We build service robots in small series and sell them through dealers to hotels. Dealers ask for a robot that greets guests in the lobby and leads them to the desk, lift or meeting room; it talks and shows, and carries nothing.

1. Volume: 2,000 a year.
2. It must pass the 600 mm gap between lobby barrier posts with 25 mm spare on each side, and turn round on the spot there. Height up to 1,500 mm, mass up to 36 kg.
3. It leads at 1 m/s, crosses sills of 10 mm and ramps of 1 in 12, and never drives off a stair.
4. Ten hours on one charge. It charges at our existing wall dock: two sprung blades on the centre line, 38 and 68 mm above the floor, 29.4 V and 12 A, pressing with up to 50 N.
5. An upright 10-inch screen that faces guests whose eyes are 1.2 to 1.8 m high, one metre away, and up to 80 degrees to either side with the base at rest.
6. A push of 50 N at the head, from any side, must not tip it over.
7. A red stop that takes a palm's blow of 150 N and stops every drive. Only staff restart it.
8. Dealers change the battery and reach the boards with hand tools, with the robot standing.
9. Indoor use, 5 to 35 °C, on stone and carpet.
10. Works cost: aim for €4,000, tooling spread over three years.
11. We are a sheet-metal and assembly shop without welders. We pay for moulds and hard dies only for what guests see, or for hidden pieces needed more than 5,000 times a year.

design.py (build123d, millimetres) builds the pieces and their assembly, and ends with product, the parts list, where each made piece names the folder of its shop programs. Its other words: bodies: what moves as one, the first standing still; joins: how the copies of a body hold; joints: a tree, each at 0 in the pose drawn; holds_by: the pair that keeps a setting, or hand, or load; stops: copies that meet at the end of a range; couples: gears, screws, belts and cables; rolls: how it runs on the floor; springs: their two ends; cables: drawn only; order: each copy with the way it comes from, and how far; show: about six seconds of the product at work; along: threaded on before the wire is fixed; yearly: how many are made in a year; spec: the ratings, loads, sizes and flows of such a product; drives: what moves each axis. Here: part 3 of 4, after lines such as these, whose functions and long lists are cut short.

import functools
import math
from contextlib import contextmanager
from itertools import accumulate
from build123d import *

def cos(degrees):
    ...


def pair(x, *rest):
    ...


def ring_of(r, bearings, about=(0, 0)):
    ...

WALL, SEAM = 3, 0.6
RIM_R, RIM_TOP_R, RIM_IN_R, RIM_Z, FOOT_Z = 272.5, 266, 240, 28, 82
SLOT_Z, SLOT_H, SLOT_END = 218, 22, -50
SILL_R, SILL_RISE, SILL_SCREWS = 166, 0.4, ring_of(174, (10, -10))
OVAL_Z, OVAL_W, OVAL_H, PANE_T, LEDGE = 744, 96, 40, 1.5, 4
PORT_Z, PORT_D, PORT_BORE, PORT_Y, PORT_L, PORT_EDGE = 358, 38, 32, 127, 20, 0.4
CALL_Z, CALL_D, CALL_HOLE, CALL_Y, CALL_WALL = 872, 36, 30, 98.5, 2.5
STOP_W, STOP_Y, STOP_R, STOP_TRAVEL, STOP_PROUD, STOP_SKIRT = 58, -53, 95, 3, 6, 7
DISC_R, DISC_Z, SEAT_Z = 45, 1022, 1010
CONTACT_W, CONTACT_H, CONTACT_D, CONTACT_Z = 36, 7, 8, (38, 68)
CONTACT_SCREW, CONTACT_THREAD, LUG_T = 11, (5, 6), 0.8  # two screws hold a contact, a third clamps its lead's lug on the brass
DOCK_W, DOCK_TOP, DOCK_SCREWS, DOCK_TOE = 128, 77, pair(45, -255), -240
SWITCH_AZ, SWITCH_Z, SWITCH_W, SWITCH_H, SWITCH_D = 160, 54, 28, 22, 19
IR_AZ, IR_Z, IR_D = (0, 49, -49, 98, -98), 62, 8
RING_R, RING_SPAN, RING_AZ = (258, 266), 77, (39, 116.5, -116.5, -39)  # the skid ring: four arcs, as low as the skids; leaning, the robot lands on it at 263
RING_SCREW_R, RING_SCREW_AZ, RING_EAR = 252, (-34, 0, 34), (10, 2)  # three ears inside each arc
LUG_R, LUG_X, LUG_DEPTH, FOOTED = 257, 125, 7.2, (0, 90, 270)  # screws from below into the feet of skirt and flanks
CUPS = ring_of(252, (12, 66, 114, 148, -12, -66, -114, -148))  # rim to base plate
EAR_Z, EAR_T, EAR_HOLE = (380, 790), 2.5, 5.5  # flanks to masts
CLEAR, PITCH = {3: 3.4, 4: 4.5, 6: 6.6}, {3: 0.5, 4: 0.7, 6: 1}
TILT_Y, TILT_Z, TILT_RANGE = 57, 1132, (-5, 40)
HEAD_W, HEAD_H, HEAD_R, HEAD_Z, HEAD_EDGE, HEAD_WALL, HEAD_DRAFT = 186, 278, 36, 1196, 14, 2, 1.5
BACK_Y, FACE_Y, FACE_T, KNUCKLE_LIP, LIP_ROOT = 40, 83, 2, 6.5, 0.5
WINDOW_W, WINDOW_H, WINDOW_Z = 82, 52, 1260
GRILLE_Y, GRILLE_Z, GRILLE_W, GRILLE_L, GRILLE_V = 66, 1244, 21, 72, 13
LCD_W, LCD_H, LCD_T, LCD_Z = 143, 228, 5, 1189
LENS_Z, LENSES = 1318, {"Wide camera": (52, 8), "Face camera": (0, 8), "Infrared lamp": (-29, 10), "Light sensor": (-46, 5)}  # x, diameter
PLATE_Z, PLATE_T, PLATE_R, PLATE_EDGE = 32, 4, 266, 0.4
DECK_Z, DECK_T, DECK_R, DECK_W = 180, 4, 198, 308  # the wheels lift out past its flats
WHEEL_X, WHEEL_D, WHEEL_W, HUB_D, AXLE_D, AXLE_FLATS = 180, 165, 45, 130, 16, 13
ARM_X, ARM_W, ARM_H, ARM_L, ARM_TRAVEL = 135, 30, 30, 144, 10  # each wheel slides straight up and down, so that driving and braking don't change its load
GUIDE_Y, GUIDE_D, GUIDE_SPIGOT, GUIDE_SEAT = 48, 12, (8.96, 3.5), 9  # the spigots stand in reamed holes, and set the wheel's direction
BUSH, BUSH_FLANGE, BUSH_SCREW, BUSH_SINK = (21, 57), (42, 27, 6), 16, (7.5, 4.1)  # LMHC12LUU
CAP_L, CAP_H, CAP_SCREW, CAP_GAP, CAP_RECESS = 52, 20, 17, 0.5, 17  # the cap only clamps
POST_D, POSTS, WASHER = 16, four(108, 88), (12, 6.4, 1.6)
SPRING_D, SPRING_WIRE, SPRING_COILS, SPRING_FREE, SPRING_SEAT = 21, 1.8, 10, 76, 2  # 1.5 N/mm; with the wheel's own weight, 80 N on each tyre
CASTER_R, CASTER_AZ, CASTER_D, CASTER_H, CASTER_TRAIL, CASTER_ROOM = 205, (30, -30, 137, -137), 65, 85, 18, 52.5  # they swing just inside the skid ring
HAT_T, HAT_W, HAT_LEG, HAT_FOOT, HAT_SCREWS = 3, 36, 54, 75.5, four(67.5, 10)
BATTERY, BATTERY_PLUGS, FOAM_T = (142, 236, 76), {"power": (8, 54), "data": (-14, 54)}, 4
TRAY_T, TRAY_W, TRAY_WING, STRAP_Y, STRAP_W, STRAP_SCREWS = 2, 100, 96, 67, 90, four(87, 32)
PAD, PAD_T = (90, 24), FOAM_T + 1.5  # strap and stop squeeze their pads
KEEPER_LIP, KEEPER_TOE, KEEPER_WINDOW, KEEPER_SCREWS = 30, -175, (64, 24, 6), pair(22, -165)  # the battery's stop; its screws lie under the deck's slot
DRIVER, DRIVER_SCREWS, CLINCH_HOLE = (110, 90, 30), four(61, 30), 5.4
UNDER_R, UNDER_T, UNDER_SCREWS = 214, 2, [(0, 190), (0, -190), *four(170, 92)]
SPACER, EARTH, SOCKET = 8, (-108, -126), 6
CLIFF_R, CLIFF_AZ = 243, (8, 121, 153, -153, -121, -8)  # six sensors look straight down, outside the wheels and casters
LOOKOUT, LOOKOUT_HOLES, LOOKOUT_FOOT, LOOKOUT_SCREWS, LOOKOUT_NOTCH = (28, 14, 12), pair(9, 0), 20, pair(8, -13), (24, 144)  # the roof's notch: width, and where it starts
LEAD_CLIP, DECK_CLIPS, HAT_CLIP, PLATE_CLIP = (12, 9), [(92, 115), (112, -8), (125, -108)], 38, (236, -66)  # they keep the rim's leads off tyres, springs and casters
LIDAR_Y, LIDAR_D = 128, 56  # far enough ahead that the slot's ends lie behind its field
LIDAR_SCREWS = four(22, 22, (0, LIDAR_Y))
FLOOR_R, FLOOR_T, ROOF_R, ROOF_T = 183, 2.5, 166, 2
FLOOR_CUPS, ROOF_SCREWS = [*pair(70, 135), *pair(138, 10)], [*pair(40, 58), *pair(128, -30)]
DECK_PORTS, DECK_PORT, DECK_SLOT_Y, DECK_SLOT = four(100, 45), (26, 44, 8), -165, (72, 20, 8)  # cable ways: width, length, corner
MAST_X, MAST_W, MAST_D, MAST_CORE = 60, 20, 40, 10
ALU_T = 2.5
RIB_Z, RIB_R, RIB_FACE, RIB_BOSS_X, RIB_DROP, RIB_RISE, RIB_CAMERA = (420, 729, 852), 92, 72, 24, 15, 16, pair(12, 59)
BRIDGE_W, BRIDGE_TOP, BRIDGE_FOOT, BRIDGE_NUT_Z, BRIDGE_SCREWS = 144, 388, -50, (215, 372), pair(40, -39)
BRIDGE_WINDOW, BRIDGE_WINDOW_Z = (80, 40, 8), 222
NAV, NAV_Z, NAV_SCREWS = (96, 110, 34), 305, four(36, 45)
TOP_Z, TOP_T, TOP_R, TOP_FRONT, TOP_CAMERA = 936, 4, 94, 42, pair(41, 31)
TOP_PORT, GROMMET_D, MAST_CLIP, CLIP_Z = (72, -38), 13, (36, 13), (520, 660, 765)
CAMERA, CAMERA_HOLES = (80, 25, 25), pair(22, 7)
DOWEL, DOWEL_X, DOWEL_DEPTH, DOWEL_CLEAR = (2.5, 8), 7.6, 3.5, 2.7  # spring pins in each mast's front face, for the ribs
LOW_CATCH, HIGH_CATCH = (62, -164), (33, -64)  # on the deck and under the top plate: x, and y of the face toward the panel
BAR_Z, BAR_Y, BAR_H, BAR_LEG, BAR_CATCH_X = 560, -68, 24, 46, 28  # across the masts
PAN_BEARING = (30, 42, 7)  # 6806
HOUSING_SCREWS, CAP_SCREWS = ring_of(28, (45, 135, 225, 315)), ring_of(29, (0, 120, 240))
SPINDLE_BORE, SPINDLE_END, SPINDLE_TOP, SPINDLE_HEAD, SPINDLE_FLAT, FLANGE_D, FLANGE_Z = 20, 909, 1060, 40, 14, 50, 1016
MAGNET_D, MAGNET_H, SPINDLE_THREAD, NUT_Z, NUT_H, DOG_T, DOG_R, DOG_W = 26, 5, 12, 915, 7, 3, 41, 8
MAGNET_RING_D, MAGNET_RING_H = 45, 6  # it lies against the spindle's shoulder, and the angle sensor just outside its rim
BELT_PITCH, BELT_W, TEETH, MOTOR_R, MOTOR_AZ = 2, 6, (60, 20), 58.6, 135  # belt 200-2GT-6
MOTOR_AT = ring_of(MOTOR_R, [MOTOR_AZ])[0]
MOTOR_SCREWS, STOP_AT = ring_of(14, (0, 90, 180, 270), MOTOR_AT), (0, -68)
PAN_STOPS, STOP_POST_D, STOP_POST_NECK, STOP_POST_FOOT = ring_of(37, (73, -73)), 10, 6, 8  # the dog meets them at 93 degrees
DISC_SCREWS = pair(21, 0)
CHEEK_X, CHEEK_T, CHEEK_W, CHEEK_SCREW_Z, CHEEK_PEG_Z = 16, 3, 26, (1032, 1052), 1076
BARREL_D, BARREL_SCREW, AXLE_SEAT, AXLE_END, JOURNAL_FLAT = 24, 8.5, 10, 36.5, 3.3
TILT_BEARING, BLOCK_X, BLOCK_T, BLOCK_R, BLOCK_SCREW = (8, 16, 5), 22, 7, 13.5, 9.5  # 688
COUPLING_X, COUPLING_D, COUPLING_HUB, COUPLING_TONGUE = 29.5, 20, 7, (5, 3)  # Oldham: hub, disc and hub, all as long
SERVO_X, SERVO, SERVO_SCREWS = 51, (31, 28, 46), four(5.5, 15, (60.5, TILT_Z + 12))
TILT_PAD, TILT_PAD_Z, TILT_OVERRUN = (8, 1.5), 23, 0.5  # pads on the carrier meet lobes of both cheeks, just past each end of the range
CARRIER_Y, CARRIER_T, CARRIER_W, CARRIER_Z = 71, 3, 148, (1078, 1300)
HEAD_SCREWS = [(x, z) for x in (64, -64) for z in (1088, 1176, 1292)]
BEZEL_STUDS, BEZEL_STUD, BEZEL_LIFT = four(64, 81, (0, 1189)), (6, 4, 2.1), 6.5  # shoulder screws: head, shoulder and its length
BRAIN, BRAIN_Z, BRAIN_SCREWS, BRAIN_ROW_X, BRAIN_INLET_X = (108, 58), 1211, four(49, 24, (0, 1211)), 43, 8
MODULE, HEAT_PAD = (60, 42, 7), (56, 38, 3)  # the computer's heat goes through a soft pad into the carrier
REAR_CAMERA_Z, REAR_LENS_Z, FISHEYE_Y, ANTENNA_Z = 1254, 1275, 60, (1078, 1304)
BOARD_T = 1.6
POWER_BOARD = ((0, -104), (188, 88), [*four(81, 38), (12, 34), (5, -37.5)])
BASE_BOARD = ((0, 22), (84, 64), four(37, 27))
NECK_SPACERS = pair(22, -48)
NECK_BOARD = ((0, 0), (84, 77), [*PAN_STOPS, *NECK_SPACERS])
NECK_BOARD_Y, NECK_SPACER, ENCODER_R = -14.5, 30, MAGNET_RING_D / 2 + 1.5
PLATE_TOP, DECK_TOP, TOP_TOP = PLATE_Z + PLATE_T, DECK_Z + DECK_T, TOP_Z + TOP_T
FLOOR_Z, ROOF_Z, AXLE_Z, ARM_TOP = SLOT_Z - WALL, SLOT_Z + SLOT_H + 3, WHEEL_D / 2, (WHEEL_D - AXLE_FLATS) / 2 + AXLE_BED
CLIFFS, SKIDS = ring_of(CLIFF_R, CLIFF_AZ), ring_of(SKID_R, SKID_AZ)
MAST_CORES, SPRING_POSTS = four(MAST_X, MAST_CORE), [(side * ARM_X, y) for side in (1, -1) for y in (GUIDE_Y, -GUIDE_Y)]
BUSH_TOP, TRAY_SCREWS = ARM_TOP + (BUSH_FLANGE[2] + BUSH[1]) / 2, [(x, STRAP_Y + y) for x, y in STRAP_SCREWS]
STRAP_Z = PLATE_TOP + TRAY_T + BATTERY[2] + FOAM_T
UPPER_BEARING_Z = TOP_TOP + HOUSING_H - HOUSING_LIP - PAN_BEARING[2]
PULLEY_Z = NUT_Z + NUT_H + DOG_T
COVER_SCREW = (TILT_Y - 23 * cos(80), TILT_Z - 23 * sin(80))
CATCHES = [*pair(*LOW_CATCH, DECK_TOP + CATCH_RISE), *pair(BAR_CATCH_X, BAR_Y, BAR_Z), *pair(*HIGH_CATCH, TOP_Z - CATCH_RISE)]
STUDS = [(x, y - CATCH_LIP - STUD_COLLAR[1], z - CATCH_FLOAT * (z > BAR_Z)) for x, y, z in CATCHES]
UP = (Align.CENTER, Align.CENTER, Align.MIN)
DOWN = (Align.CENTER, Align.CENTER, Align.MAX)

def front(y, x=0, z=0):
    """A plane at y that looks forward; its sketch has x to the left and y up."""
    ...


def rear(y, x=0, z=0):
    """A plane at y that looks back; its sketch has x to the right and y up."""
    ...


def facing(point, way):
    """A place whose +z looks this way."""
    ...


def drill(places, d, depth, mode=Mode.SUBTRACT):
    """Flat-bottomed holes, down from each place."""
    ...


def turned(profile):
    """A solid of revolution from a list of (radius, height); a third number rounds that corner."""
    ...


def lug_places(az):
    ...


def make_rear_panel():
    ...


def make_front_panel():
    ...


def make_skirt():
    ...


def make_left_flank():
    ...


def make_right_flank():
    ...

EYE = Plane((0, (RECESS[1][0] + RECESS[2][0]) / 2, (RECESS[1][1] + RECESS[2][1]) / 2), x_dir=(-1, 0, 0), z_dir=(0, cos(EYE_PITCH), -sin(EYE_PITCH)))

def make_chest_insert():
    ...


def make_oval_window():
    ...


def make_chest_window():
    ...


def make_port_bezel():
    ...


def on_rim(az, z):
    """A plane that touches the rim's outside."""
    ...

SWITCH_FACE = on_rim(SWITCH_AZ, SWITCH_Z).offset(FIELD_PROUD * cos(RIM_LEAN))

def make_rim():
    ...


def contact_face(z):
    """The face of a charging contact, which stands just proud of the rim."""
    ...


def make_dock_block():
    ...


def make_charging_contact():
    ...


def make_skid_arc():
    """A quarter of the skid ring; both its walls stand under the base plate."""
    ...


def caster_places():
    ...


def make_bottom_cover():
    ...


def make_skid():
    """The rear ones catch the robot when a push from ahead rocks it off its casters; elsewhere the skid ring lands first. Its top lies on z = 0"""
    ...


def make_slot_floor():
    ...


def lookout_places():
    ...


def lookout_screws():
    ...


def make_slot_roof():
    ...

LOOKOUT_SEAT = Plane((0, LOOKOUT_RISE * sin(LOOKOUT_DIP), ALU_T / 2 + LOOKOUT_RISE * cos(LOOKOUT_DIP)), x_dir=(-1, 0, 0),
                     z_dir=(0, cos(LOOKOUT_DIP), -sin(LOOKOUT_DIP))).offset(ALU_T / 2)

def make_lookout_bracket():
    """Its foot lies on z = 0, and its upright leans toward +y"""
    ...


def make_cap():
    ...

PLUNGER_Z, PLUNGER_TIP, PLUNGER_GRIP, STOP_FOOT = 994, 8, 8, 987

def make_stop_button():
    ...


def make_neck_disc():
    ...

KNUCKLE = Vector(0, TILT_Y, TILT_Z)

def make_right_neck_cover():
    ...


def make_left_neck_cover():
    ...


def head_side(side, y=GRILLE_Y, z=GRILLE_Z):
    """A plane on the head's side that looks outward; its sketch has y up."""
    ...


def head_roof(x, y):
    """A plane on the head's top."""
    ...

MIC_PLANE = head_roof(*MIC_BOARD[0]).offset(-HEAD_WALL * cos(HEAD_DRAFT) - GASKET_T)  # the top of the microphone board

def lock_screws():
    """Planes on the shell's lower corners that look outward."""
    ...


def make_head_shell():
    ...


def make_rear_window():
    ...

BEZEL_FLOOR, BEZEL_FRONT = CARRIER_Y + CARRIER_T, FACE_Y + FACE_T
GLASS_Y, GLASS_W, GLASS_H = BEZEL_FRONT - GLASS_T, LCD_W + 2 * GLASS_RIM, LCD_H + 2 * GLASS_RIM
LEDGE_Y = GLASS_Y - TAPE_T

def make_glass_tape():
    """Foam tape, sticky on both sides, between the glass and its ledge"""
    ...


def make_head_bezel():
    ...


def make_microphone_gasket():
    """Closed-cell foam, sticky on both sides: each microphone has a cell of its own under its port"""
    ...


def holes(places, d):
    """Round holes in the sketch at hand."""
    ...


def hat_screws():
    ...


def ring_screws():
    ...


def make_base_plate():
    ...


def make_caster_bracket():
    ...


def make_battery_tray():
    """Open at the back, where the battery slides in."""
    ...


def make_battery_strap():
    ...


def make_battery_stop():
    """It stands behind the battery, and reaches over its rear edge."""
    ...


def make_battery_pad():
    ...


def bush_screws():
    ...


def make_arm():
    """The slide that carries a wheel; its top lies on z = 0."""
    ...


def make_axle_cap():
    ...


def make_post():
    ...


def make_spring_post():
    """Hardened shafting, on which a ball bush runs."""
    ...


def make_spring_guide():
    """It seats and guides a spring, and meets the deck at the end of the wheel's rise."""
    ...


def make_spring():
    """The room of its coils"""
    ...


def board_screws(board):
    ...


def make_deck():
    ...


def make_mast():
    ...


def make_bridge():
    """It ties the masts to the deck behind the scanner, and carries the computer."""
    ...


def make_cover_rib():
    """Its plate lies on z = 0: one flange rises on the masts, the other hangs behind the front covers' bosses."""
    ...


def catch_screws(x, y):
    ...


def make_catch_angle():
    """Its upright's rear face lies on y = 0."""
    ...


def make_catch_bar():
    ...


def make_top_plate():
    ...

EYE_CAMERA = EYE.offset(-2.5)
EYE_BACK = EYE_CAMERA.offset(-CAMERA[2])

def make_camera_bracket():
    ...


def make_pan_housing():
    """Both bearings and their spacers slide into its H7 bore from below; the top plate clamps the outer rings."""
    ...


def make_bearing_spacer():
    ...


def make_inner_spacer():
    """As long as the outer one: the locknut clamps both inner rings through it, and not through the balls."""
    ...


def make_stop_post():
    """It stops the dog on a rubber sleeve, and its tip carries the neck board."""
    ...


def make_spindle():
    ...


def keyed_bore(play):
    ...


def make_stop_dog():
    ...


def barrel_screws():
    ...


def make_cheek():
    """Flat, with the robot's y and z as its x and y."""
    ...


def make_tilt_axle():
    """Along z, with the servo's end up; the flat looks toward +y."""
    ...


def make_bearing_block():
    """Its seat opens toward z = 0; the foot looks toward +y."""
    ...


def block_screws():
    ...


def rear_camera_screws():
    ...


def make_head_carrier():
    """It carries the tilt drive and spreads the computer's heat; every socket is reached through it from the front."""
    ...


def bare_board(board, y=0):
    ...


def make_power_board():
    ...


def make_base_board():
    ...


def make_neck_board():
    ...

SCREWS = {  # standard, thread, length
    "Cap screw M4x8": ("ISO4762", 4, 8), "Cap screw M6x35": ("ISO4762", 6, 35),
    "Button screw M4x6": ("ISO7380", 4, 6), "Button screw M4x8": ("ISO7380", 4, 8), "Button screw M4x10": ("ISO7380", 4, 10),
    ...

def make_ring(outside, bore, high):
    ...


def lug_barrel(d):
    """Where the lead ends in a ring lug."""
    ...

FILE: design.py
def make_ring_lug(d):
    """Its barrel is bent up."""
    with BuildPart() as lug:
        with BuildSketch():
            Circle(0.95 * d)
            Rectangle(lug_barrel(d).position.X + 2, 4, align=(Align.MIN, Align.CENTER))
            Circle(d / 2 + 0.1, mode=Mode.SUBTRACT)
        extrude(amount=LUG_T)
        with Locations(lug_barrel(d)):
            add(make_ring(3.8, 3.1, 7))
    return lug.part


def make_cable_clip(wide, high):
    """Its adhesive back lies on z = 0, and the leads run along y."""
    with BuildPart() as clip:
        with BuildSketch(Plane.XZ):
            with Locations((0, high / 2)):
                RectangleRounded(wide, high, 3)
                RectangleRounded(wide - 2.4, high - 2.4, 1.8, mode=Mode.SUBTRACT)
        extrude(amount=5, both=True)
    return clip.part


def sockets(places, wide, high):
    """Keyed sockets that stand out along each place's z."""
    with Locations(*places):
        Box(wide, high, SOCKET, align=UP)
        with Locations((0, high / 2, 0)):
            Box(wide / 3, 2, SOCKET, align=UP)


def make_foot(d, high):
    with BuildPart() as pad:
        Cone(0.42 * d, d / 2, high, align=DOWN)
    return pad.part


def make_hub_stator():
    """Axle and windings, along z, which points outward; the flats look along y."""
    inner = ARM_X - ARM_W / 2 - WHEEL_X - 4
    collar = ARM_X + ARM_W / 2 - WHEEL_X
    with BuildPart() as stator:
        add(turned([(0, inner), (AXLE_D / 2, inner), (AXLE_D / 2, collar + 0.2), (11, collar + 0.2), (11, -12), (52, -12), (52, 12), (7.5, 12), (7.5, 19), (0, 19)]))
        with Locations(*[(0, side * (AXLE_FLATS / 2 + 2), inner) for side in (1, -1)]):
            Box(20, 4, collar + 0.2 - inner, align=UP, mode=Mode.SUBTRACT)
        drill([facing((0, 0, inner), (0, 0, -1))], 7, 30)
    return stator.part


def make_hub_rotor():
    half, rim = WHEEL_W / 2, HUB_D / 2
    with BuildPart() as rotor:
        add(turned([(11.05, -half), (rim - 6, -half), (rim, 3 - half), (rim, half - 3), (rim - 6, half), (0, half), (0, 19.1), (7.55, 19.1), (7.55, 12.1), (16, 12.1), (16, 18),
                    (53, 18), (53, -18), (18, -18), (18, -12.1), (11.05, -12.1)]))
        drill([(x, y, half) for x, y in ring_of(40, range(0, 360, 60))], 20, 1.5)
    return rotor.part


def make_tyre():
    with BuildPart() as tyre:
        with BuildSketch(Plane.XZ) as section:
            with Locations(((WHEEL_D + HUB_D) / 4, 0)):
                Rectangle((WHEEL_D - HUB_D) / 2, WHEEL_W)
            fillet(section.vertices().group_by(Axis.X)[-1], 9)
            with Locations((WHEEL_D / 2, 7), (WHEEL_D / 2, -7)):
                Rectangle(4, 2.5, mode=Mode.SUBTRACT)
        revolve(axis=Axis.Z)
    return tyre.part


def make_caster_stem():
    with BuildPart() as stem:
        add(turned([(0, CASTER_H + 17), (5, CASTER_H + 17), (5, CASTER_H), (18, CASTER_H), (18, CASTER_H - 6), (6, CASTER_H - 6), (6, CASTER_H - 10.1),
                    (10, CASTER_H - 10.1), (10, CASTER_H - 12), (0, CASTER_H - 12)]))
    return stem.part


def make_caster_fork():
    top, axle = CASTER_H - 6.05, CASTER_D / 2
    with BuildPart() as fork:
        with Locations((0, 0, top)):
            Cylinder(19, 4, align=DOWN)
        with BuildSketch(Plane.YZ.offset(11), Plane.YZ.offset(-13)):
            Polygon((12, top - 3), (-13, top - 3), (-CASTER_TRAIL - 6, axle), (-CASTER_TRAIL + 5, axle - 3.3), align=None)
            with Locations((-CASTER_TRAIL, axle)):
                Circle(6)
        extrude(amount=2, dir=(1, 0, 0))
        with Locations((0, -CASTER_TRAIL, axle)):
            Cylinder(3, 28, rotation=(0, 90, 0))
        drill([(0, 0, top)], 12.1, 4)
    return fork.part


def make_caster_wheel():
    with BuildPart() as wheel:
        Cylinder(CASTER_D / 2, 20)
        fillet(wheel.edges().filter_by(GeomType.CIRCLE), 4)
        Cylinder(7, 21.8)
        Cylinder(3.04, 22, mode=Mode.SUBTRACT)
    return wheel.part


DRIVER_PLUGS = {**{name: front(DRIVER[1] / 2, x, 15) for name, x in (("supply", -30), ("bus", 6), ("enable", 32))},
                **{side: Plane((side * DRIVER[0] / 2, 12, 17), x_dir=(0, side, 0), z_dir=(side, 0, 0)) for side in (1, -1)}}
SCANNER_PLUGS = {"supply": Plane((-30, -4, 10), x_dir=(0, -1, 0), z_dir=(-1, 0, 0)), "data": Plane((-30, -18, 16), x_dir=(0, -1, 0), z_dir=(-1, 0, 0))}
NAV_PLUGS = {"supply": Plane((-NAV[0] / 2, -23, 7), x_dir=(0, -1, 0), z_dir=(-1, 0, 0)), "scanner": rear(-NAV[1] / 2, -32, 7), "base": rear(-NAV[1] / 2, -20, 7),
             **{name: front(NAV[1] / 2, x, 7) for name, x in (("oval camera", -38), ("floor camera", -26), ("head", -14))}}


def make_battery():
    with BuildPart() as pack:
        Box(*BATTERY, align=UP)
        fillet(pack.edges(), 4)
        sockets([rear(-BATTERY[1] / 2, *place) for place in BATTERY_PLUGS.values()], 16, 8)
    return pack.part


def make_wheel_driver():
    with BuildPart() as driver:
        Box(*DRIVER, align=UP)
        with BuildSketch():
            RectangleRounded(DRIVER[0] + 24, DRIVER[1] - 14, 3)
            holes(DRIVER_SCREWS, CLEAR[4])
        extrude(amount=4)
        with Locations((0, 0, DRIVER[2])), GridLocations(9, 1, 11, 1):
            Box(5, DRIVER[1], 6, align=DOWN, mode=Mode.SUBTRACT)
        sockets(DRIVER_PLUGS.values(), 18, 9)
    return driver.part


def make_scanner():
    with BuildPart() as scanner:
        with BuildSketch():
            RectangleRounded(60, 60, 6)
        extrude(amount=26)
        add(turned([(0, 26), (LIDAR_D / 2, 26), (LIDAR_D / 2, 34), (LIDAR_D / 2 - 4, 36), (LIDAR_D / 2 - 1, 55), (LIDAR_D / 2, 55), (LIDAR_D / 2, 66), (0, 68)]))
        drill([facing((x, y - LIDAR_Y, 0), (0, 0, -1)) for x, y in LIDAR_SCREWS], 4, 8)
        sockets(SCANNER_PLUGS.values(), 9, 6)
    return scanner.part


def make_navigation_computer():
    wide, high, deep = NAV
    with BuildPart() as computer:
        Box(wide, high, 14, align=UP)
        with GridLocations(6, 1, 12, 1):
            Box(1.6, high - 24, deep - 10, align=UP)
        with Locations((0, 0, deep - 10)):
            Box(50, 50, 10, align=UP)
        with Locations((0, 0, deep - 6)):
            add(make_ring(47, 22, 6), mode=Mode.SUBTRACT)
        drill([facing((x, y, 0), (0, 0, -1)) for x, y in NAV_SCREWS], 3, 7)
        sockets(NAV_PLUGS.values(), 9, 6)
    return computer.part


CAMERA_FEET = [(x, -CAMERA[1] / 2, 4 - CAMERA[2]) for x, _ in RIB_CAMERA]


def make_depth_camera():
    """It looks along +z from z = 0."""
    with BuildPart() as camera:
        with BuildSketch():
            RectangleRounded(*CAMERA[:2], 8)
        extrude(amount=-CAMERA[2])
        drill([(x, 0, 0) for x in (-26, -9, 9, 26)], 9, 1)
        drill([facing((x, y, -CAMERA[2]), (0, 0, -1)) for x, y in CAMERA_HOLES], 3, 6)
        drill([facing(foot, (0, -1, 0)) for foot in CAMERA_FEET], 3, 6)
    return camera.part


def make_lens(d):
    """A barrel that ends at z = 0, on its little board."""
    with BuildPart() as lens:
        Cylinder(d / 2, 2.5, align=DOWN)
        with Locations((0, 0, -2.5)):
            Box(d + 4, d + 4, 3.5, align=DOWN)
        drill([(0, 0, 0)], d / 2, 0.5)
    return lens.part


def make_sonar():
    with BuildPart() as sonar:
        Cylinder(PORT_BORE / 2 - 0.05, PORT_L - 2.5, align=UP)
        Cylinder(10, 8, align=DOWN)
    return sonar.part


def make_infrared_sensor():
    with BuildPart() as sensor:
        Cylinder(IR_D / 2 - 0.05, 4, align=DOWN)
        with Locations((0, 0, -WALL - 0.2)):
            Box(16, 12, 9, align=DOWN)
        drill([(0, 0, 0)], 4, 0.6)
    return sensor.part


def make_lookout():
    """Its back lies on z = 0."""
    with BuildPart() as sensor:
        add(make_slab(*LOOKOUT, 2))
        drill(pair(6, 0, LOOKOUT[2]), 8, 0.6)
        drill([facing((x, y, 0), (0, 0, -1)) for x, y in LOOKOUT_HOLES], 3, 5)
    return sensor.part


def make_main_switch():
    with BuildPart() as switch:
        with BuildSketch():
            RectangleRounded(SWITCH_W, SWITCH_H, 2)
        extrude(amount=1.5)
        with BuildSketch(Plane.XY.offset(1.5)):
            RectangleRounded(SWITCH_W - 8, SWITCH_H - 7, 1.5)
        extrude(amount=1)
        r = SWITCH_D / 2 - 0.1
        Cylinder(r, 20, align=DOWN)
        with BuildSketch(Plane.YZ):  # snap-in barbs
            Polygon((r + 0.6, -WALL - 0.05), (-r - 0.6, -WALL - 0.05), (0.2 - r, -9), (r - 0.2, -9), align=None)
        extrude(amount=2, both=True)
    return switch.part


def make_call_button():
    with BuildPart() as button:
        add(turned([(0, -24), (CALL_HOLE / 2, -24), (CALL_HOLE / 2, 0), (CALL_D / 2, 0), (CALL_D / 2, 2), (CALL_D / 2 - 1, 3), (13.6, 3), (13.6, 0), (0, 0)]))
    return button.part


def make_call_key():
    with BuildPart() as key:
        Cylinder(13.5, 3.4, align=UP)
        fillet(key.edges().sort_by(Axis.Z)[-1], 1)
    return key.part


def make_stop_switch():
    with BuildPart() as switch:
        add(turned([(0, -42), (10.5, -42), (10.5, -14), (11, -14), (11, 0), (14.5, 0), (14.5, 4), (12, 6), (12, 30), (6.05, 30), (6.05, 20 - STOP_TRAVEL), (0, 20 - STOP_TRAVEL)]))
    return switch.part


def make_stop_plunger():
    top = PLUNGER_Z - TOP_TOP
    with BuildPart() as plunger:
        add(turned([(0, 20), (6, 20), (6, top), (PLUNGER_TIP / 2, top), (PLUNGER_TIP / 2, top + PLUNGER_GRIP), (0, top + PLUNGER_GRIP)]))
        with Locations((0, 0, top)), PolarLocations(PLUNGER_TIP / 2, 16):  # straight knurl
            Box(0.5, 0.5, PLUNGER_GRIP, rotation=(0, 0, 45), align=UP, mode=Mode.SUBTRACT)
    return plunger.part


def make_locknut():
    with BuildPart() as nut:
        add(make_ring(45, PAN_BEARING[0], NUT_H))
        with PolarLocations(22.5, 4):
            Box(4, 5, NUT_H, align=UP, mode=Mode.SUBTRACT)
    return nut.part


def tip_radius(teeth):
    return teeth * BELT_PITCH / (2 * math.pi) - 0.254


def pulley_teeth(teeth):
    with BuildSketch() as section:
        Circle(tip_radius(teeth))
        with PolarLocations(tip_radius(teeth) - 0.2, teeth):
            Circle(0.56, mode=Mode.SUBTRACT)
    extrude(section.sketch, amount=BELT_W + 1)
    with Locations((0, 0, BELT_W + 1)):
        Cylinder(tip_radius(teeth) + 2, 1, align=UP)


def make_pan_pulley():
    with BuildPart() as pulley:
        pulley_teeth(TEETH[0])
        Cylinder(16.7, TOP_TOP - PULLEY_Z, align=UP)
        extrude(keyed_bore(0.02), amount=TOP_Z - PULLEY_Z - 0.5, mode=Mode.SUBTRACT)
        drill([(0, 0, TOP_TOP - PULLEY_Z)], PAN_BEARING[0] + 0.04, TOP_T + 0.5)
    return pulley.part


def make_motor_pulley():
    with BuildPart() as pulley:
        pulley_teeth(TEETH[1])
        Cylinder(8, 7, align=DOWN)
        drill([(0, 0, 8)], 6.02, 15)
        drill([facing((8, 0, -3.5), (1, 0, 0))], 3, 8)
    return pulley.part


def make_belt():
    def loop(more):
        big, small = (tip_radius(teeth) + more for teeth in TEETH)
        lean = math.degrees(math.acos((big - small) / MOTOR_R))
        sides = (MOTOR_AZ + lean, MOTOR_AZ - lean)
        with BuildSketch() as outline:
            Circle(big)
            with Locations(MOTOR_AT):
                Circle(small)
            Polygon(*ring_of(big, sides), *ring_of(small, sides[::-1], MOTOR_AT), align=None)
        return outline.sketch

    with BuildPart() as belt:
        extrude(loop(0.8), amount=BELT_W, dir=(0, 0, 1))
        extrude(loop(0.01), amount=BELT_W, dir=(0, 0, 1), mode=Mode.SUBTRACT)
    return belt.part


def make_pan_motor():
    with BuildPart() as motor:
        add(turned([(3.03, -2), (6, -2), (6, 0), (18, 0), (18, 24), (16.5, 24), (16.5, 54), (15, 54), (15, 62), (0, 62), (0, 12), (3.03, 12)]))
        drill([facing((x - MOTOR_AT[0], y - MOTOR_AT[1], 0), (0, 0, -1)) for x, y in MOTOR_SCREWS], 3, 6)
    return motor.part


def make_output_shaft(inside, outside):
    """6 mm, with a flat toward +x; it points to -z."""
    with BuildPart() as shaft:
        with Locations((0, 0, inside)):
            Cylinder(3, inside + outside, align=DOWN)
        with Locations((3.5, 0, -outside)):
            Box(2, 6, min(outside, 12), align=UP, mode=Mode.SUBTRACT)
    return shaft.part


def clamp_hub(bore, flat):
    """A slit hub on z = 0, with its screw; the bore's flat and the screw's head look toward +y."""
    with BuildPart() as hub:
        with BuildSketch():
            Circle(bore / 2)
            with Locations((0, flat + bore / 2)):
                Rectangle(bore, bore, mode=Mode.SUBTRACT)
            Rectangle(COUPLING_D, 1, align=(Align.MIN, Align.CENTER))
        room = extrude(amount=COUPLING_HUB, mode=Mode.PRIVATE)
        Cylinder(COUPLING_D / 2, COUPLING_HUB, align=UP)
        add(room, mode=Mode.SUBTRACT)
        drill([front(COUPLING_D / 2, 6.5, COUPLING_HUB / 2)], 4.8, 5)
        drill([front(6, 6.5, COUPLING_HUB / 2)], 2.5, 10, Mode.ADD)
    return hub.part


def make_coupling():
    """The axle's hub, with the disc on it."""
    with BuildPart() as coupling:
        add(clamp_hub(TILT_BEARING[0], JOURNAL_FLAT))
        with Locations((0, 0, COUPLING_HUB)):
            add(make_ring(COUPLING_D, TILT_BEARING[0] + 0.5, COUPLING_HUB))
        with Locations((0, 0, 2 * COUPLING_HUB)):
            Box(COUPLING_TONGUE[0], COUPLING_D, COUPLING_TONGUE[1] + 0.2, align=DOWN, mode=Mode.SUBTRACT)
    return coupling.part


def make_coupling_hub():
    """The servo's hub; its tongue slides into the disc from the front."""
    with BuildPart() as hub:
        with BuildSketch():
            Circle(COUPLING_D / 2)
            Rectangle(COUPLING_TONGUE[0], COUPLING_D, mode=Mode.INTERSECT)
        extrude(amount=-COUPLING_TONGUE[1])
        add(clamp_hub(6, 2.5))
    return hub.part


def make_shoulder_screw():
    head, shoulder, length = BEZEL_STUD
    with BuildPart() as screw:
        add(turned([(0, -4), (1.5, -4), (1.5, 0), (shoulder / 2, 0), (shoulder / 2, length), (head / 2, length), (head / 2, length + 2), (0, length + 2)]))
        with BuildSketch(Plane.XY.offset(length + 2)):
            RegularPolygon(1, 6, major_radius=False)
        extrude(amount=-1.5, mode=Mode.SUBTRACT)
    return screw.part


def make_tilt_servo():
    """About its output, which looks toward -x."""
    with BuildPart() as servo:
        with BuildSketch(Plane.YZ):
            with Locations((0, 12)):
                RectangleRounded(*SERVO[1:], 3)
        extrude(amount=SERVO[0])
        drill([facing((0, 0, 0), (-1, 0, 0))], 6.06, 10)
        drill([front(SERVO[1] / 2, x - SERVO_X, z - TILT_Z) for x, z in SERVO_SCREWS], 3, 6)
    return servo.part


def make_head_computer():
    """Its module and two rows of sockets look forward; supply and Ethernet go in at its lower edge."""
    with BuildPart() as computer:
        bare_board(((0, 0), BRAIN, [(x, z - BRAIN_Z) for x, z in BRAIN_SCREWS]))
        Box(*MODULE, align=UP)
        with Locations(*pair(BRAIN_ROW_X, 0)):
            Box(7, 32, 5, align=UP)
        with Locations(*pair(BRAIN_INLET_X, 3.5 - BRAIN[1] / 2)):
            Box(13, 7, 7.5, align=UP)
    return computer.part


def make_speaker():
    with BuildPart() as speaker:
        with BuildSketch():
            RectangleRounded(GRILLE_W + 2, 68, 6)
        extrude(amount=-11)
        with BuildSketch():
            SlotOverall(60, GRILLE_W - 5, rotation=90)
        extrude(amount=-1.5, mode=Mode.SUBTRACT)
    return speaker.part


def make_slab(wide, high, thick, corner):
    with BuildPart() as part:
        with BuildSketch():
            RectangleRounded(wide, high, corner)
        extrude(amount=thick)
    return part.part


# ---------------------------------------------------------------- Where each copy goes, in the order of assembly

PLACES, BODIES, JOINS, ORDER = {}, {"base": []}, [], []
BENCH = [ORDER]
ABOVE, BELOW, AHEAD, BEHIND = (0, 0, 1), (0, 0, -1), (0, 1, 0), (0, -1, 0)
HOME = Location()


def copy(piece, place, body="base"):
    """Notes one copy, and gives its name."""
    PLACES.setdefault(piece, []).append(place.location if isinstance(place, Plane) else place)
    BODIES.setdefault(body, []).append(name := f"{piece}-{len(PLACES[piece])}")
    return name


def step(names, way=None, travel=60, **how):
    BENCH[-1].append({"put": names, **({"from": [round(v, 4) for v in way], "travel": travel} if way is not None else {}), **how})
    return names


def put(piece, place=HOME, way=None, travel=60, body="base", **how):
    return step([copy(piece, place, body)], way, travel, **how)[0]


def axis_of(place):
    return tuple(round(v, 4) for v in Plane(place).z_dir) if isinstance(place, Location) else tuple(round(v, 4) for v in place.z_dir)


def fit(piece, places, body="base", travel=None):
    """Copies that go in along their own axes: screws, spacers and nuts."""
    ways = {}
    for place in places:
        ways.setdefault(axis_of(place), []).append(copy(piece, place, body))
    travel = travel or (SCREWS[piece][2] + 6 if piece in SCREWS else 20)
    return [name for way, names in ways.items() for name in step(names, way, travel)]


@contextmanager
def built_aside(name, way, travel, **how):
    BENCH.append([])
    yield
    steps = BENCH.pop()
    BENCH[-1].append({"group": name, "steps": steps})
    step([f"@{name}"], way, travel, **how)


def join(first, second, how):
    JOINS.append([first, second, how])


def down(points, z):
    """Places for screws that go in from above."""
    return [Pos(*tuple(p)[:2], z) for p in points]


def up(points, z):
    """Places for screws that go in from below."""
    return [Pos(*tuple(p)[:2], z) * Rot(180, 0, 0) for p in points]


def sideways(side, x, y, z):
    """A place that looks to the right (1) or left (-1), with its y up."""
    return Plane((side * x, y, z), x_dir=(0, side, 0), z_dir=(side, 0, 0)).location


def mount_board(piece, board, z):
    fit("Spacer M3x8", down(board_screws(board), z))
    put(piece, Pos(*board[0], z + SPACER), ABOVE, 40)
    fit("Pan screw M3x6", down(board_screws(board), z + SPACER + BOARD_T), travel=25)


def deck_clip(side, x, y):
    """Under the deck. The y of each clip's place points the way that its leads run."""
    return Pos(side * x, y, DECK_Z) * (Rot(0, 180, 0) if y > 0 else Rot(180, 0, 0))


def hat_clip(az, way):
    """On a caster's bracket, toward higher (1) or lower (-1) bearings."""
    return Rot(0, 0, -az) * Pos(way * HAT_CLIP, CASTER_R, CASTER_H + HAT_T) * Rot(0, 0, -90 * way)


def plate_clip(side):
    return Pos(side * PLATE_CLIP[0], PLATE_CLIP[1], PLATE_TOP)


def stick_clips(places, on):
    for clip in fit("Lead clip", places):
        join(clip, on, "glue")


SIDES = {1: "right", -1: "left"}

# Service, with the robot standing. The rear panel is prised off its six ball studs at the notch in its foot. Behind it lie the body's boards, plugs, fuses, the belt,
# and the screws of the front covers. With its two plugs and its stop off, the battery slides back 100, rises 46 and comes out over the rim.
# A wheel lifts out once the covers on its side and its axle cap are off. Two screws under the head free the bezel, which unhooks with its screen;
# every socket of the head then faces the front. Pan unit, cap, neck and head lift off the masts as one; pan motor and bearings are changed on the bench.

# Chassis
plate = put("Base plate", Pos(0, 0, PLATE_Z))
for k, (az, place) in enumerate(zip(CASTER_AZ, caster_places()), 1):
    spot = place.position
    with built_aside(f"caster {k}", ABOVE, 90):
        bracket = put("Caster bracket", Pos(0, 0, PLATE_TOP) * place)
        step([copy("Caster stem", Pos(spot)), copy("Caster fork", Pos(spot), f"caster {k} fork"),
              copy("Caster wheel", sideways(1, spot.X, spot.Y - CASTER_TRAIL, CASTER_D / 2), f"caster {k} wheel")], BELOW, 60)
        fit("Caster nut", down([spot], CASTER_H + HAT_T))
        stick_clips([hat_clip(az, way) for way in (1, -1)], bracket)
fit("Button screw M4x8", down(hat_screws(), PLATE_TOP + HAT_T))
with built_aside("dock", ABOVE, 60):
    put("Dock block")
    fit("Charging contact", [contact_face(z) for z in CONTACT_Z])
    fit("Pan screw M3x6", [front(contact_face(z).origin.Y + CONTACT_D + 2, x, z) for z in CONTACT_Z for x in (CONTACT_SCREW, -CONTACT_SCREW)])
    lugs = [front(contact_face(z).origin.Y + CONTACT_D, 0, z) for z in CONTACT_Z]
    fit("Ring lug M3", lugs)
    fit("Pan screw M3x5", [lug.offset(LUG_T) for lug in lugs])
fit("Flanged screw M4x8", down(DOCK_SCREWS, PLATE_TOP + WALL))
for az, place in zip(CLIFF_AZ, up(CLIFFS, PLATE_TOP - WALL - 0.2)):
    join(put("Cliff sensor", place * Rot(0, 0, az), ABOVE, 20), plate, "glue")
stick_clips([plate_clip(side) for side in SIDES], plate)
put("Battery tray", Pos(0, 0, PLATE_TOP), ABOVE)
with built_aside("strap", ABOVE, 130):
    strap = put("Battery strap", Pos(0, STRAP_Y, PLATE_TOP + TRAY_T))
    driver_screws = [(x, STRAP_Y + y) for x, y in DRIVER_SCREWS]
    for nut in fit("Clinch nut", up(driver_screws, STRAP_Z) + down(TRAY_SCREWS, PLATE_TOP + 2 * TRAY_T)):
        join(nut, strap, "press")
    join(put("Battery pad", Pos(0, STRAP_Y, STRAP_Z - PAD_T), BELOW, 90), strap, "glue")
fit("Button screw M4x10", up(TRAY_SCREWS, PLATE_Z))
put("Wheel driver", Pos(0, STRAP_Y, STRAP_Z + TRAY_T), ABOVE)
fit("Button screw M4x8", down(driver_screws, STRAP_Z + TRAY_T + 4))
fit("Post", down(POSTS, PLATE_TOP), travel=150)
fit("Button screw M6x16", up(POSTS, PLATE_Z))
fit("Spring post", down(SPRING_POSTS, PLATE_TOP), travel=150)
fit("Washer M6", up(SPRING_POSTS, PLATE_Z))
fit("Button screw M6x16", up(SPRING_POSTS, PLATE_Z - WASHER[2]))
for side, hand in SIDES.items():
    x, arm_body = side * ARM_X, f"{hand} arm"
    join(put("Arm pad", Pos(x, 0, PLATE_TOP) * Rot(180, 0, 0), ABOVE, 20), plate, "glue")
    with built_aside(f"{hand} drive", ABOVE, 190):
        put("Arm", Pos(x, 0, ARM_TOP), body=arm_body)
        fit("Bush", down([(x, GUIDE_Y), (x, -GUIDE_Y)], ARM_TOP), arm_body, 40)
        fit("Cap screw M4x8", down([(x, y) for _, y in bush_screws()], ARM_TOP + BUSH_FLANGE[2] - BUSH_SINK[1]), arm_body)
        hub = sideways(side, WHEEL_X, 0, AXLE_Z)
        step([copy("Hub stator", hub, arm_body), copy("Hub rotor", hub, f"{hand} wheel"), copy("Tyre", hub, f"{hand} wheel")], ABOVE, 110)
        put("Axle cap", Pos(x, 0, ARM_TOP + CAP_GAP), ABOVE, 30, arm_body)
        fit("Cap screw M6x35", down([(x, CAP_SCREW), (x, -CAP_SCREW)], ARM_TOP + CAP_GAP + CAP_H), arm_body)
    fit("Spring guide", down([(x, GUIDE_Y), (x, -GUIDE_Y)], BUSH_TOP), arm_body, 80)
fit("Spring", down(SPRING_POSTS, BUSH_TOP + SPRING_SEAT), travel=80)

# Deck and mast
with built_aside("deck", ABOVE, 60):
    deck = put("Deck", Pos(0, 0, DECK_Z))
    stick_clips([deck_clip(side, *spot) for side in SIDES for spot in DECK_CLIPS], deck)
    fit("Port edging", down(DECK_PORTS, DECK_Z))
    fit("Slot edging", down([(0, DECK_SLOT_Y)], DECK_Z))
    masts = fit("Mast", down(pair(MAST_X, 0), DECK_TOP))
    for side, mast in zip(SIDES, masts):
        for dowel in fit("Spring pin", [front(MAST_D / 2 - DOWEL_DEPTH, side * MAST_X + DOWEL_X, z + RIB_RISE) for z in RIB_Z]):
            join(dowel, mast, "press")
    fit("Button screw M6x16", up(MAST_CORES, DECK_Z))
    put("Scanner", Pos(0, LIDAR_Y, DECK_TOP), ABOVE)
    fit("Button screw M4x10", up(LIDAR_SCREWS, DECK_Z))
fit("Button screw M6x16", down(POSTS + SPRING_POSTS, DECK_TOP))
put("Ring lug M4", Pos(*EARTH, DECK_TOP) * Rot(0, 0, -90), ABOVE, 20)
fit("Button screw M4x6", down([EARTH], DECK_TOP + LUG_T))
for side, mast in zip(SIDES, masts):
    for clip in fit("Cable clip", [sideways(-side, MAST_W / 2 - MAST_X, 0, z) for z in CLIP_Z]):
        join(clip, mast, "glue")
mount_board("Base board", BASE_BOARD, DECK_TOP)
mount_board("Power board", POWER_BOARD, DECK_TOP)
for face, heights in ((rear, [*BRIDGE_NUT_Z, BAR_Z]), (front, sorted([*EAR_Z, *(z + RIB_RISE for z in RIB_Z)]))):
    for z in heights:
        step([copy("Slot nut", face(MAST_D / 2 * (1 if face is front else -1), x, z)) for x in (MAST_X, -MAST_X)], ABOVE, TOP_Z - z + 10)
with built_aside("bridge", ABOVE, 760):
    put("Bridge")
    fit("Window edging", [rear(-MAST_D / 2, 0, BRIDGE_WINDOW_Z)])
    fit("Navigation computer", [rear(-MAST_D / 2 - ALU_T, 0, NAV_Z)])
    fit("Pan screw M3x8", [front(-MAST_D / 2, x, NAV_Z + z) for x, z in NAV_SCREWS])
fit("Button screw M4x8", down(BRIDGE_SCREWS, DECK_TOP + ALU_T))
fit("Button screw M4x8", [rear(-MAST_D / 2 - ALU_T, x, z) for x in (MAST_X, -MAST_X) for z in BRIDGE_NUT_Z])
put("Slot floor", HOME, ABOVE, 780)
fit("Flanged screw M4x8", down(FLOOR_CUPS, DECK_TOP + FLOOR_T), travel=70)
with built_aside("slot roof", ABOVE, 720):
    put("Slot roof", Pos(0, 0, ROOF_Z))
    for hand, place in zip(SIDES.values(), lookout_places()):
        with built_aside(f"{hand} lookout", ABOVE, 30):
            put("Lookout bracket", place)
            fit("Cliff lookout", [place * LOOKOUT_SEAT.location])
            fit("Pan screw M3x6", [place * LOOKOUT_SEAT.offset(-ALU_T).location * Pos(x, y) * Rot(180, 0, 0) for x, y in LOOKOUT_HOLES])
    fit("Pan screw M3x5", up(lookout_screws(), ROOF_Z))
fit("Tapping screw 2.9x9.5", down(ROOF_SCREWS, ROOF_Z + ROOF_T))
step([copy("Cover rib", Pos(0, 0, z)) for z in RIB_Z[::2]], AHEAD, 160)
OVAL_CAMERA = front(RIB_CAMERA[0][1] - CAMERA_FEET[0][2], 0, RIB_Z[1] + ALU_T + CAMERA[1] / 2)
with built_aside("camera rib", AHEAD, 160):
    put("Cover rib", Pos(0, 0, RIB_Z[1]))
    put("Depth camera", OVAL_CAMERA, ABOVE)
    fit("Pan screw M3x8", up(RIB_CAMERA, RIB_Z[1]))
fit("Button screw M4x8", [front(MAST_D / 2 + ALU_T, x, z + RIB_RISE) for x in (MAST_X, -MAST_X) for z in RIB_Z])
put("Catch bar", rear(-MAST_D / 2, 0, BAR_Z), BEHIND, 30)
fit("Button screw M4x8", [rear(-MAST_D / 2 - ALU_T, x, BAR_Z) for x in (MAST_X, -MAST_X)])
fit("Catch angle", down(pair(*LOW_CATCH), DECK_TOP), travel=40)
fit("Button screw M4x8", down(catch_screws(*LOW_CATCH), DECK_TOP + ALU_T))

# Pan unit
NECK_BOARD_Z = TOP_Z - NECK_SPACER - BOARD_T
with built_aside("pan unit", ABOVE, 80):
    put("Pan housing", Pos(0, 0, TOP_TOP))
    for z in (UPPER_BEARING_Z, TOP_TOP):
        step([copy("Pan bearing outer", Pos(0, 0, z)), copy("Pan bearing inner", Pos(0, 0, z), "neck")], BELOW, 80)
        if z > TOP_TOP:
            put("Bearing spacer", Pos(0, 0, TOP_TOP + PAN_BEARING[2]), BELOW, 70)
            put("Inner spacer", Pos(0, 0, TOP_TOP + PAN_BEARING[2]), BELOW, 70, "neck")
    with built_aside("top plate", BELOW, 60):
        put("Top plate", Pos(0, 0, TOP_Z))
        put("Grommet", Pos(*TOP_PORT, TOP_Z), ABOVE, 20)
        fit("Catch angle", [place * Rot(0, 180, 0) for place in down(pair(*HIGH_CATCH), TOP_Z)], travel=40)
        fit("Button screw M4x6", up(catch_screws(*HIGH_CATCH), TOP_Z - ALU_T))
        posts = fit("Stop post", up(PAN_STOPS, TOP_Z))
        fit("Button screw M4x8", down(PAN_STOPS, TOP_TOP))
        for sleeve, post in zip(fit("Stop sleeve", up(PAN_STOPS, TOP_Z - STOP_POST_FOOT), travel=30), posts):
            join(sleeve, post, "glue")
    fit("Button screw M4x10", up(HOUSING_SCREWS, TOP_Z))
    spindle = put("Spindle", HOME, ABOVE, 110, "neck")
    put("Pan pulley", Pos(0, 0, PULLEY_Z), BELOW, 50, "neck")
    step([copy("Pan motor", Pos(*MOTOR_AT, TOP_TOP)), copy("Pan motor shaft", Pos(*MOTOR_AT, TOP_TOP), "pan rotor")], ABOVE, 40)
    fit("Pan screw M3x8", up(MOTOR_SCREWS, TOP_Z))
    put("Motor pulley", Pos(*MOTOR_AT, PULLEY_Z), BELOW, 30, "pan rotor")
    fit("Set screw M3x4", [sideways(1, MOTOR_AT[0] + 6.5, MOTOR_AT[1], PULLEY_Z - 3.5)], "pan rotor")
    put("Belt", Pos(0, 0, PULLEY_Z + 0.5), in_place="wound")  # an endless belt, slipped on with the motor pushed in along its slots
    put("Stop dog", Pos(0, 0, NUT_Z + NUT_H), BELOW, 30, "neck")
    put("Locknut", Pos(0, 0, NUT_Z), BELOW, 30, "neck")
    join(put("Ring magnet", Pos(0, 0, SPINDLE_END + MAGNET_H - MAGNET_RING_H), BELOW, 20, "neck"), spindle, "glue")
    step([copy("Stop switch", Pos(*STOP_AT, TOP_TOP)), copy("Stop plunger", Pos(*STOP_AT, TOP_TOP), "button")], ABOVE, 60)
    fit("Stop switch nut", up([STOP_AT], TOP_Z), travel=50)
    fit("Spacer M3x30", up(NECK_SPACERS, TOP_Z))
    put("Neck board", Pos(0, 0, NECK_BOARD_Z), BELOW, 40)
    fit("Pan screw M3x6", up(NECK_BOARD[2], NECK_BOARD_Z))
    with built_aside("floor camera", ABOVE, 100):
        put("Camera bracket")
        fit("Depth camera", [EYE_CAMERA], travel=30)
        fit("Pan screw M3x6", [(EYE_BACK.offset(-TRAY_T).location * Pos(x, y) * Rot(180, 0, 0)) for x, y in CAMERA_HOLES])
    fit("Button screw M4x6", down(TOP_CAMERA, TOP_TOP + TRAY_T))
fit("Button screw M6x16", down(MAST_CORES, TOP_TOP))

# Body covers
with built_aside("rim", ABOVE, 1100):
    rim = put("Rim")
    for az in IR_AZ:
        place = on_rim(az, IR_Z)
        join(put("Infrared sensor", place, -place.z_dir, 30), rim, "glue")
    join(fit("Main switch", [SWITCH_FACE], travel=30)[0], rim, "snap")
fit("Flanged screw M4x8", down(CUPS, PLATE_TOP + WALL), travel=60)
for side, hand in SIDES.items():
    put(f"{hand.title()} flank", HOME, (side, 0, 0), 250)
fit("Flanged screw M4x8", [front(MAST_D / 2 + EAR_T, x, z) for x in (MAST_X, -MAST_X) for z in EAR_Z])
put("Skirt", HOME, AHEAD, 200)
fit("Tapping screw 2.9x9.5", down(SILL_SCREWS, SLOT_Z + 0.28))
with built_aside("front", AHEAD, 280):
    panel = put("Front panel")
    join(put("Oval window", HOME, AHEAD, 20), panel, "glue")
    join(bezel := put("Port bezel", front(PORT_Y, 0, PORT_Z), AHEAD, 40), panel, "glue")
    join(put("Sonar", front(PORT_Y - PORT_L + 2, 0, PORT_Z), AHEAD, 40), bezel, "glue")
with built_aside("chest", AHEAD, 100):
    chest = put("Chest insert")
    join(put("Chest window", EYE, AHEAD, 50), chest, "glue")
    step([copy("Call button", front(CALL_Y, 0, CALL_Z)), copy("Call key", front(CALL_Y, 0, CALL_Z))], AHEAD, 40)
    fit("Call button nut", [rear(CALL_Y - CALL_WALL, 0, CALL_Z)], travel=40)
fit("Tapping screw 2.9x13", [rear(RIB_FACE - ALU_T, x, z - RIB_DROP) for x in (RIB_BOSS_X, -RIB_BOSS_X) for z in RIB_Z])
fit("Tapping screw 2.9x9.5", up([place for az in FOOTED for place in lug_places(az)], FOOT_Z - WALL), travel=70)
put("Cap", HOME, ABOVE, 100)
fit("Pan screw M3x8", down(CAP_SCREWS, SEAT_Z))
join(put("Stop button", HOME, ABOVE, 50, "button"), "Stop plunger-1", "press")

# Neck
put("Neck disc", HOME, ABOVE, 60, "neck")
fit("Pan screw M3x8", down(DISC_SCREWS, FLANGE_Z + 2), "neck")
with built_aside("yoke", ABOVE, 50):
    put("Tilt axle", Plane(KNUCKLE, x_dir=(0, 0, -1), z_dir=(1, 0, 0)), body="neck")
    for side, hand in SIDES.items():
        put("Cheek", Plane.YZ.offset(CHEEK_X if side > 0 else -CHEEK_X - CHEEK_T), (side, 0, 0), 30, "neck")
        fit("Pan screw M3x8", [sideways(side, CHEEK_X + CHEEK_T, *place) for place in barrel_screws()], "neck")
        with built_aside(f"{hand} bearing", (side, 0, 0), 30):
            seat = Plane((side * BLOCK_X, TILT_Y, TILT_Z), x_dir=(0, 0, side), z_dir=(-side, 0, 0))
            block = put("Bearing block", seat, body="head")
            outer, _ = step([copy("Tilt bearing outer", seat.offset(-TILT_BEARING[2]), "head"), copy("Tilt bearing inner", seat.offset(-TILT_BEARING[2]), "neck")], (-side, 0, 0), 20)
            join(outer, block, "press")
fit("Button screw M4x8", [sideways(side, CHEEK_X + CHEEK_T, 0, z) for side in SIDES for z in CHEEK_SCREW_Z], "neck")
for side, hand in SIDES.items():
    put(f"{hand.title()} neck cover", HOME, (side, 0, 0), 50, "neck")
fit("Pan screw M3x6", [sideways(side, CHEEK_X + CHEEK_T + 2, *COVER_SCREW) for side in SIDES], "neck")

# Head
with built_aside("head shell", AHEAD, 70):
    shell = put("Head shell", body="head")
    join(window := put("Rear window", rear(BACK_Y + PANE_T, 0, WINDOW_Z), BEHIND, 20, "head"), shell, "glue")
    join(put("Wide camera", rear(BACK_Y + PANE_T, 0, REAR_LENS_Z), AHEAD, 60, "head"), window, "glue")
    join(put("Fisheye camera", head_roof(0, FISHEYE_Y), body="head", path=[list(head_roof(0, 0).z_dir * -6), [0, 50, 0]]), shell, "glue")
    with built_aside("microphones", None, 0, path=[list(MIC_PLANE.z_dir * -8), [0, 50, 0]]):
        board = put("Microphone board", MIC_PLANE.offset(-BOARD_T), body="head")
        join(gasket := put("Microphone gasket", MIC_PLANE, MIC_PLANE.z_dir, 10, "head"), board, "glue")
    join(gasket, shell, "glue")
    for side in SIDES:
        join(put("Speaker", head_side(side).offset(-HEAD_WALL * cos(HEAD_DRAFT)), AHEAD, 50, "head"), shell, "glue")
    for z in ANTENNA_Z:
        join(put("Antenna", front(BACK_Y + HEAD_WALL, 0, z), AHEAD, 60, "head"), shell, "glue")
put("Coupling", Plane((COUPLING_X, TILT_Y, TILT_Z), x_dir=(0, 0, -1), z_dir=(1, 0, 0)), body="neck", path=[[12, 0, 0], [0, 50, 0]])
join("Coupling-1", "Tilt axle-1", "clamp")
with built_aside("servo", AHEAD, 50):
    _, output = step([copy("Tilt servo", Pos(SERVO_X, TILT_Y, TILT_Z), "head"), copy("Tilt servo output", Plane((SERVO_X, TILT_Y, TILT_Z), x_dir=(0, 1, 0), z_dir=(1, 0, 0)), "neck")])
    join(put("Coupling hub", Plane((COUPLING_X + 2 * COUPLING_HUB, TILT_Y, TILT_Z), x_dir=(0, 0, -1), z_dir=(1, 0, 0)), (-1, 0, 0), 20, "neck"), output, "clamp")
BRAIN_Y = CARRIER_Y - SPACER - BOARD_T
with built_aside("carrier", AHEAD, 50):
    carrier = put("Head carrier", body="head")
    for place in [front(CARRIER_Y, side * (CHEEK_X + CHEEK_T / 2), TILT_Z + z) for side in SIDES for z in (-TILT_PAD_Z, TILT_PAD_Z)]:
        join(put("Tilt pad", place, BEHIND, 20, "head"), carrier, "glue")
    fit("Spacer M3x8", [rear(CARRIER_Y, x, z) for x, z in BRAIN_SCREWS], "head")
    with built_aside("computer", BEHIND, 30):
        computer = put("Head computer", front(BRAIN_Y, 0, BRAIN_Z), body="head")
        join(put("Heat pad", front(BRAIN_Y + MODULE[2], 0, BRAIN_Z), AHEAD, 10, "head"), computer, "glue")
    fit("Pan screw M3x6", [rear(BRAIN_Y, x, z) for x, z in BRAIN_SCREWS], "head")
    fit("Depth camera", [rear(CARRIER_Y - CAMERA[2], 0, REAR_CAMERA_Z)], "head", 30)
    fit("Pan screw M3x8", [front(BEZEL_FLOOR, x, z) for x, z in rear_camera_screws()], "head")
    fit("Shoulder screw", [front(BEZEL_FLOOR, x, z) for x, z in BEZEL_STUDS], "head")
fit("Pan screw M3x8", [front(BEZEL_FLOOR, x, z) for x, z in block_screws() + SERVO_SCREWS], "head")
fit("Tapping screw 2.9x13", [front(BEZEL_FLOOR, x, z) for x, z in HEAD_SCREWS], "head")
with built_aside("face", None, 0, path=[[0, 0, BEZEL_LIFT], [0, 40, 0]]):  # plugged in while it is held up like a bonnet, then hung on its keyholes
    bezel = put("Head bezel", body="head")
    for piece, (x, _) in LENSES.items():
        join(put(piece, front(BEZEL_FRONT, x, LENS_Z), BEHIND, 20, "head"), bezel, "glue")
    tape = put("Glass tape", front(LEDGE_Y, 0, LCD_Z), AHEAD, 20, "head")
    join(tape, bezel, "glue")
    with built_aside("display", AHEAD, 30):
        glass = put("Cover glass", front(GLASS_Y, 0, LCD_Z), body="head")
        join(put("Screen", rear(GLASS_Y, 0, LCD_Z), BEHIND, 20, "head"), glass, "glue")
    join(glass, tape, "glue")
fit("Tapping screw 2.9x9.5", lock_screws(), "head")

# Underside
step([copy("Skid arc", Rot(0, 0, -az)) for az in RING_AZ], BELOW, 40)
fit("Pan screw M3x6", up(ring_screws(), PLATE_Z - RING_EAR[1]), travel=20)
step([copy("Skid", place) for place in down(SKIDS, PLATE_Z)], BELOW, 40)
fit("Flanged screw M4x8", up(SKIDS, PLATE_Z - WALL), travel=40)
fit("Spacer M3x8", up(UNDER_SCREWS, PLATE_Z))
put("Bottom cover", Pos(0, 0, PLATE_Z - SPACER - UNDER_T), BELOW, 40)
fit("Pan screw M3x6", up(UNDER_SCREWS, PLATE_Z - SPACER - UNDER_T))

# Battery and rear panel, last, with the robot on its wheels
put("Battery", Pos(0, 0, PLATE_TOP + TRAY_T), path=[[0, STRAP_Y - STRAP_W / 2 - BATTERY[1] / 2 - 2, 0], [0, 0, FOOT_Z - PLATE_TOP], [0, -300, 0]])
with built_aside("battery stop", None, 0, path=[[0, -35, 0], [0, 0, FOOT_Z - PLATE_TOP + 2], [0, -200, 0]]):
    keeper = put("Battery stop")
    join(put("Battery pad", Pos(0, KEEPER_LIP - (BATTERY[1] + PAD[1]) / 2, STRAP_Z - PAD_T), BELOW, 20), keeper, "glue")
fit("Button screw M4x6", down(KEEPER_SCREWS, PLATE_TOP + TRAY_T))
grommets = fit("Catch grommet", [rear(y, x, z) for x, y, z in CATCHES], travel=10)

with built_aside("rear", BEHIND, 280):
    put("Rear panel")
    studs = fit("Ball stud", [front(y, x, z) for x, y, z in STUDS])
for stud, grommet in zip(studs, grommets):
    join(stud, grommet, "snap")


def copies(piece, shape):
    return [place * shape for place in PLACES[piece]]


if __name__ == "__main__":
    assembly = Compound(children=[
        *copies("Rear panel", make_rear_panel()),  # Rear panel
        *copies("Front panel", make_front_panel()),  # Front panel
        *copies("Skirt", make_skirt()),  # Skirt
        *copies("Left flank", make_left_flank()),  # Left flank
        *copies("Right flank", make_right_flank()),  # Right flank
        *copies("Chest insert", make_chest_insert()),  # Chest insert
        *copies("Chest window", make_chest_window()),  # Chest window
        *copies("Oval window", make_oval_window()),  # Oval window
        *copies("Port bezel", make_port_bezel()),  # Port bezel
        *copies("Rim", make_rim()),  # Rim
        *copies("Dock block", make_dock_block()),  # Dock block
        *copies("Charging contact", make_charging_contact()),  # Charging contact
        *copies("Skid arc", make_skid_arc()),  # Skid arc
        *copies("Bottom cover", make_bottom_cover()),  # Bottom cover
        *copies("Skid", make_skid()),  # Skid
        *copies("Slot floor", make_slot_floor()),  # Slot floor
        *copies("Slot roof", make_slot_roof()),  # Slot roof
        *copies("Lookout bracket", make_lookout_bracket()),  # Lookout bracket
        *copies("Cap", make_cap()),  # Cap
        *copies("Stop button", make_stop_button()),  # Stop button
        *copies("Neck disc", make_neck_disc()),  # Neck disc
        *copies("Right neck cover", make_right_neck_cover()),  # Right neck cover
        *copies("Left neck cover", make_left_neck_cover()),  # Left neck cover
        *copies("Head shell", make_head_shell()),  # Head shell
        *copies("Rear window", make_rear_window()),  # Rear window
        *copies("Head bezel", make_head_bezel()),  # Head bezel
        *copies("Glass tape", make_glass_tape()),  # Glass tape
        *copies("Microphone gasket", make_microphone_gasket()),  # Microphone gasket
        *copies("Base plate", make_base_plate()),  # Base plate
        *copies("Caster bracket", make_caster_bracket()),  # Caster bracket
        *copies("Battery tray", make_battery_tray()),  # Battery tray
        *copies("Battery strap", make_battery_strap()),  # Battery strap
        *copies("Battery stop", make_battery_stop()),  # Battery stop
        *copies("Battery pad", make_battery_pad()),  # Battery pad
        *copies("Arm", make_arm()),  # Arm
        *copies("Axle cap", make_axle_cap()),  # Axle cap
        *copies("Post", make_post()),  # Post
        *copies("Spring post", make_spring_post()),  # Spring post
        *copies("Spring guide", make_spring_guide()),  # Spring guide
        *copies("Spring", make_spring()),  # Spring
        *copies("Deck", make_deck()),  # Deck
        *copies("Mast", make_mast()),  # Mast
        *copies("Bridge", make_bridge()),  # Bridge
        *copies("Cover rib", make_cover_rib()),  # Cover rib
        *copies("Catch angle", make_catch_angle()),  # Catch angle
        *copies("Catch bar", make_catch_bar()),  # Catch bar
        *copies("Top plate", make_top_plate()),  # Top plate
        *copies("Camera bracket", make_camera_bracket()),  # Camera bracket
        *copies("Pan housing", make_pan_housing()),  # Pan housing
        *copies("Bearing spacer", make_bearing_spacer()),  # Bearing spacer
        *copies("Inner spacer", make_inner_spacer()),  # Inner spacer
        *copies("Stop post", make_stop_post()),  # Stop post
        *copies("Spindle", make_spindle()),  # Spindle
        *copies("Stop dog", make_stop_dog()),  # Stop dog
        *copies("Cheek", make_cheek()),  # Cheek
        *copies("Tilt axle", make_tilt_axle()),  # Tilt axle
        *copies("Bearing block", make_bearing_block()),  # Bearing block
        *copies("Head carrier", make_head_carrier()),  # Head carrier
        *copies("Power board", make_power_board()),  # Power board
        *copies("Base board", make_base_board()),  # Base board
        *copies("Neck board", make_neck_board()),  # Neck board
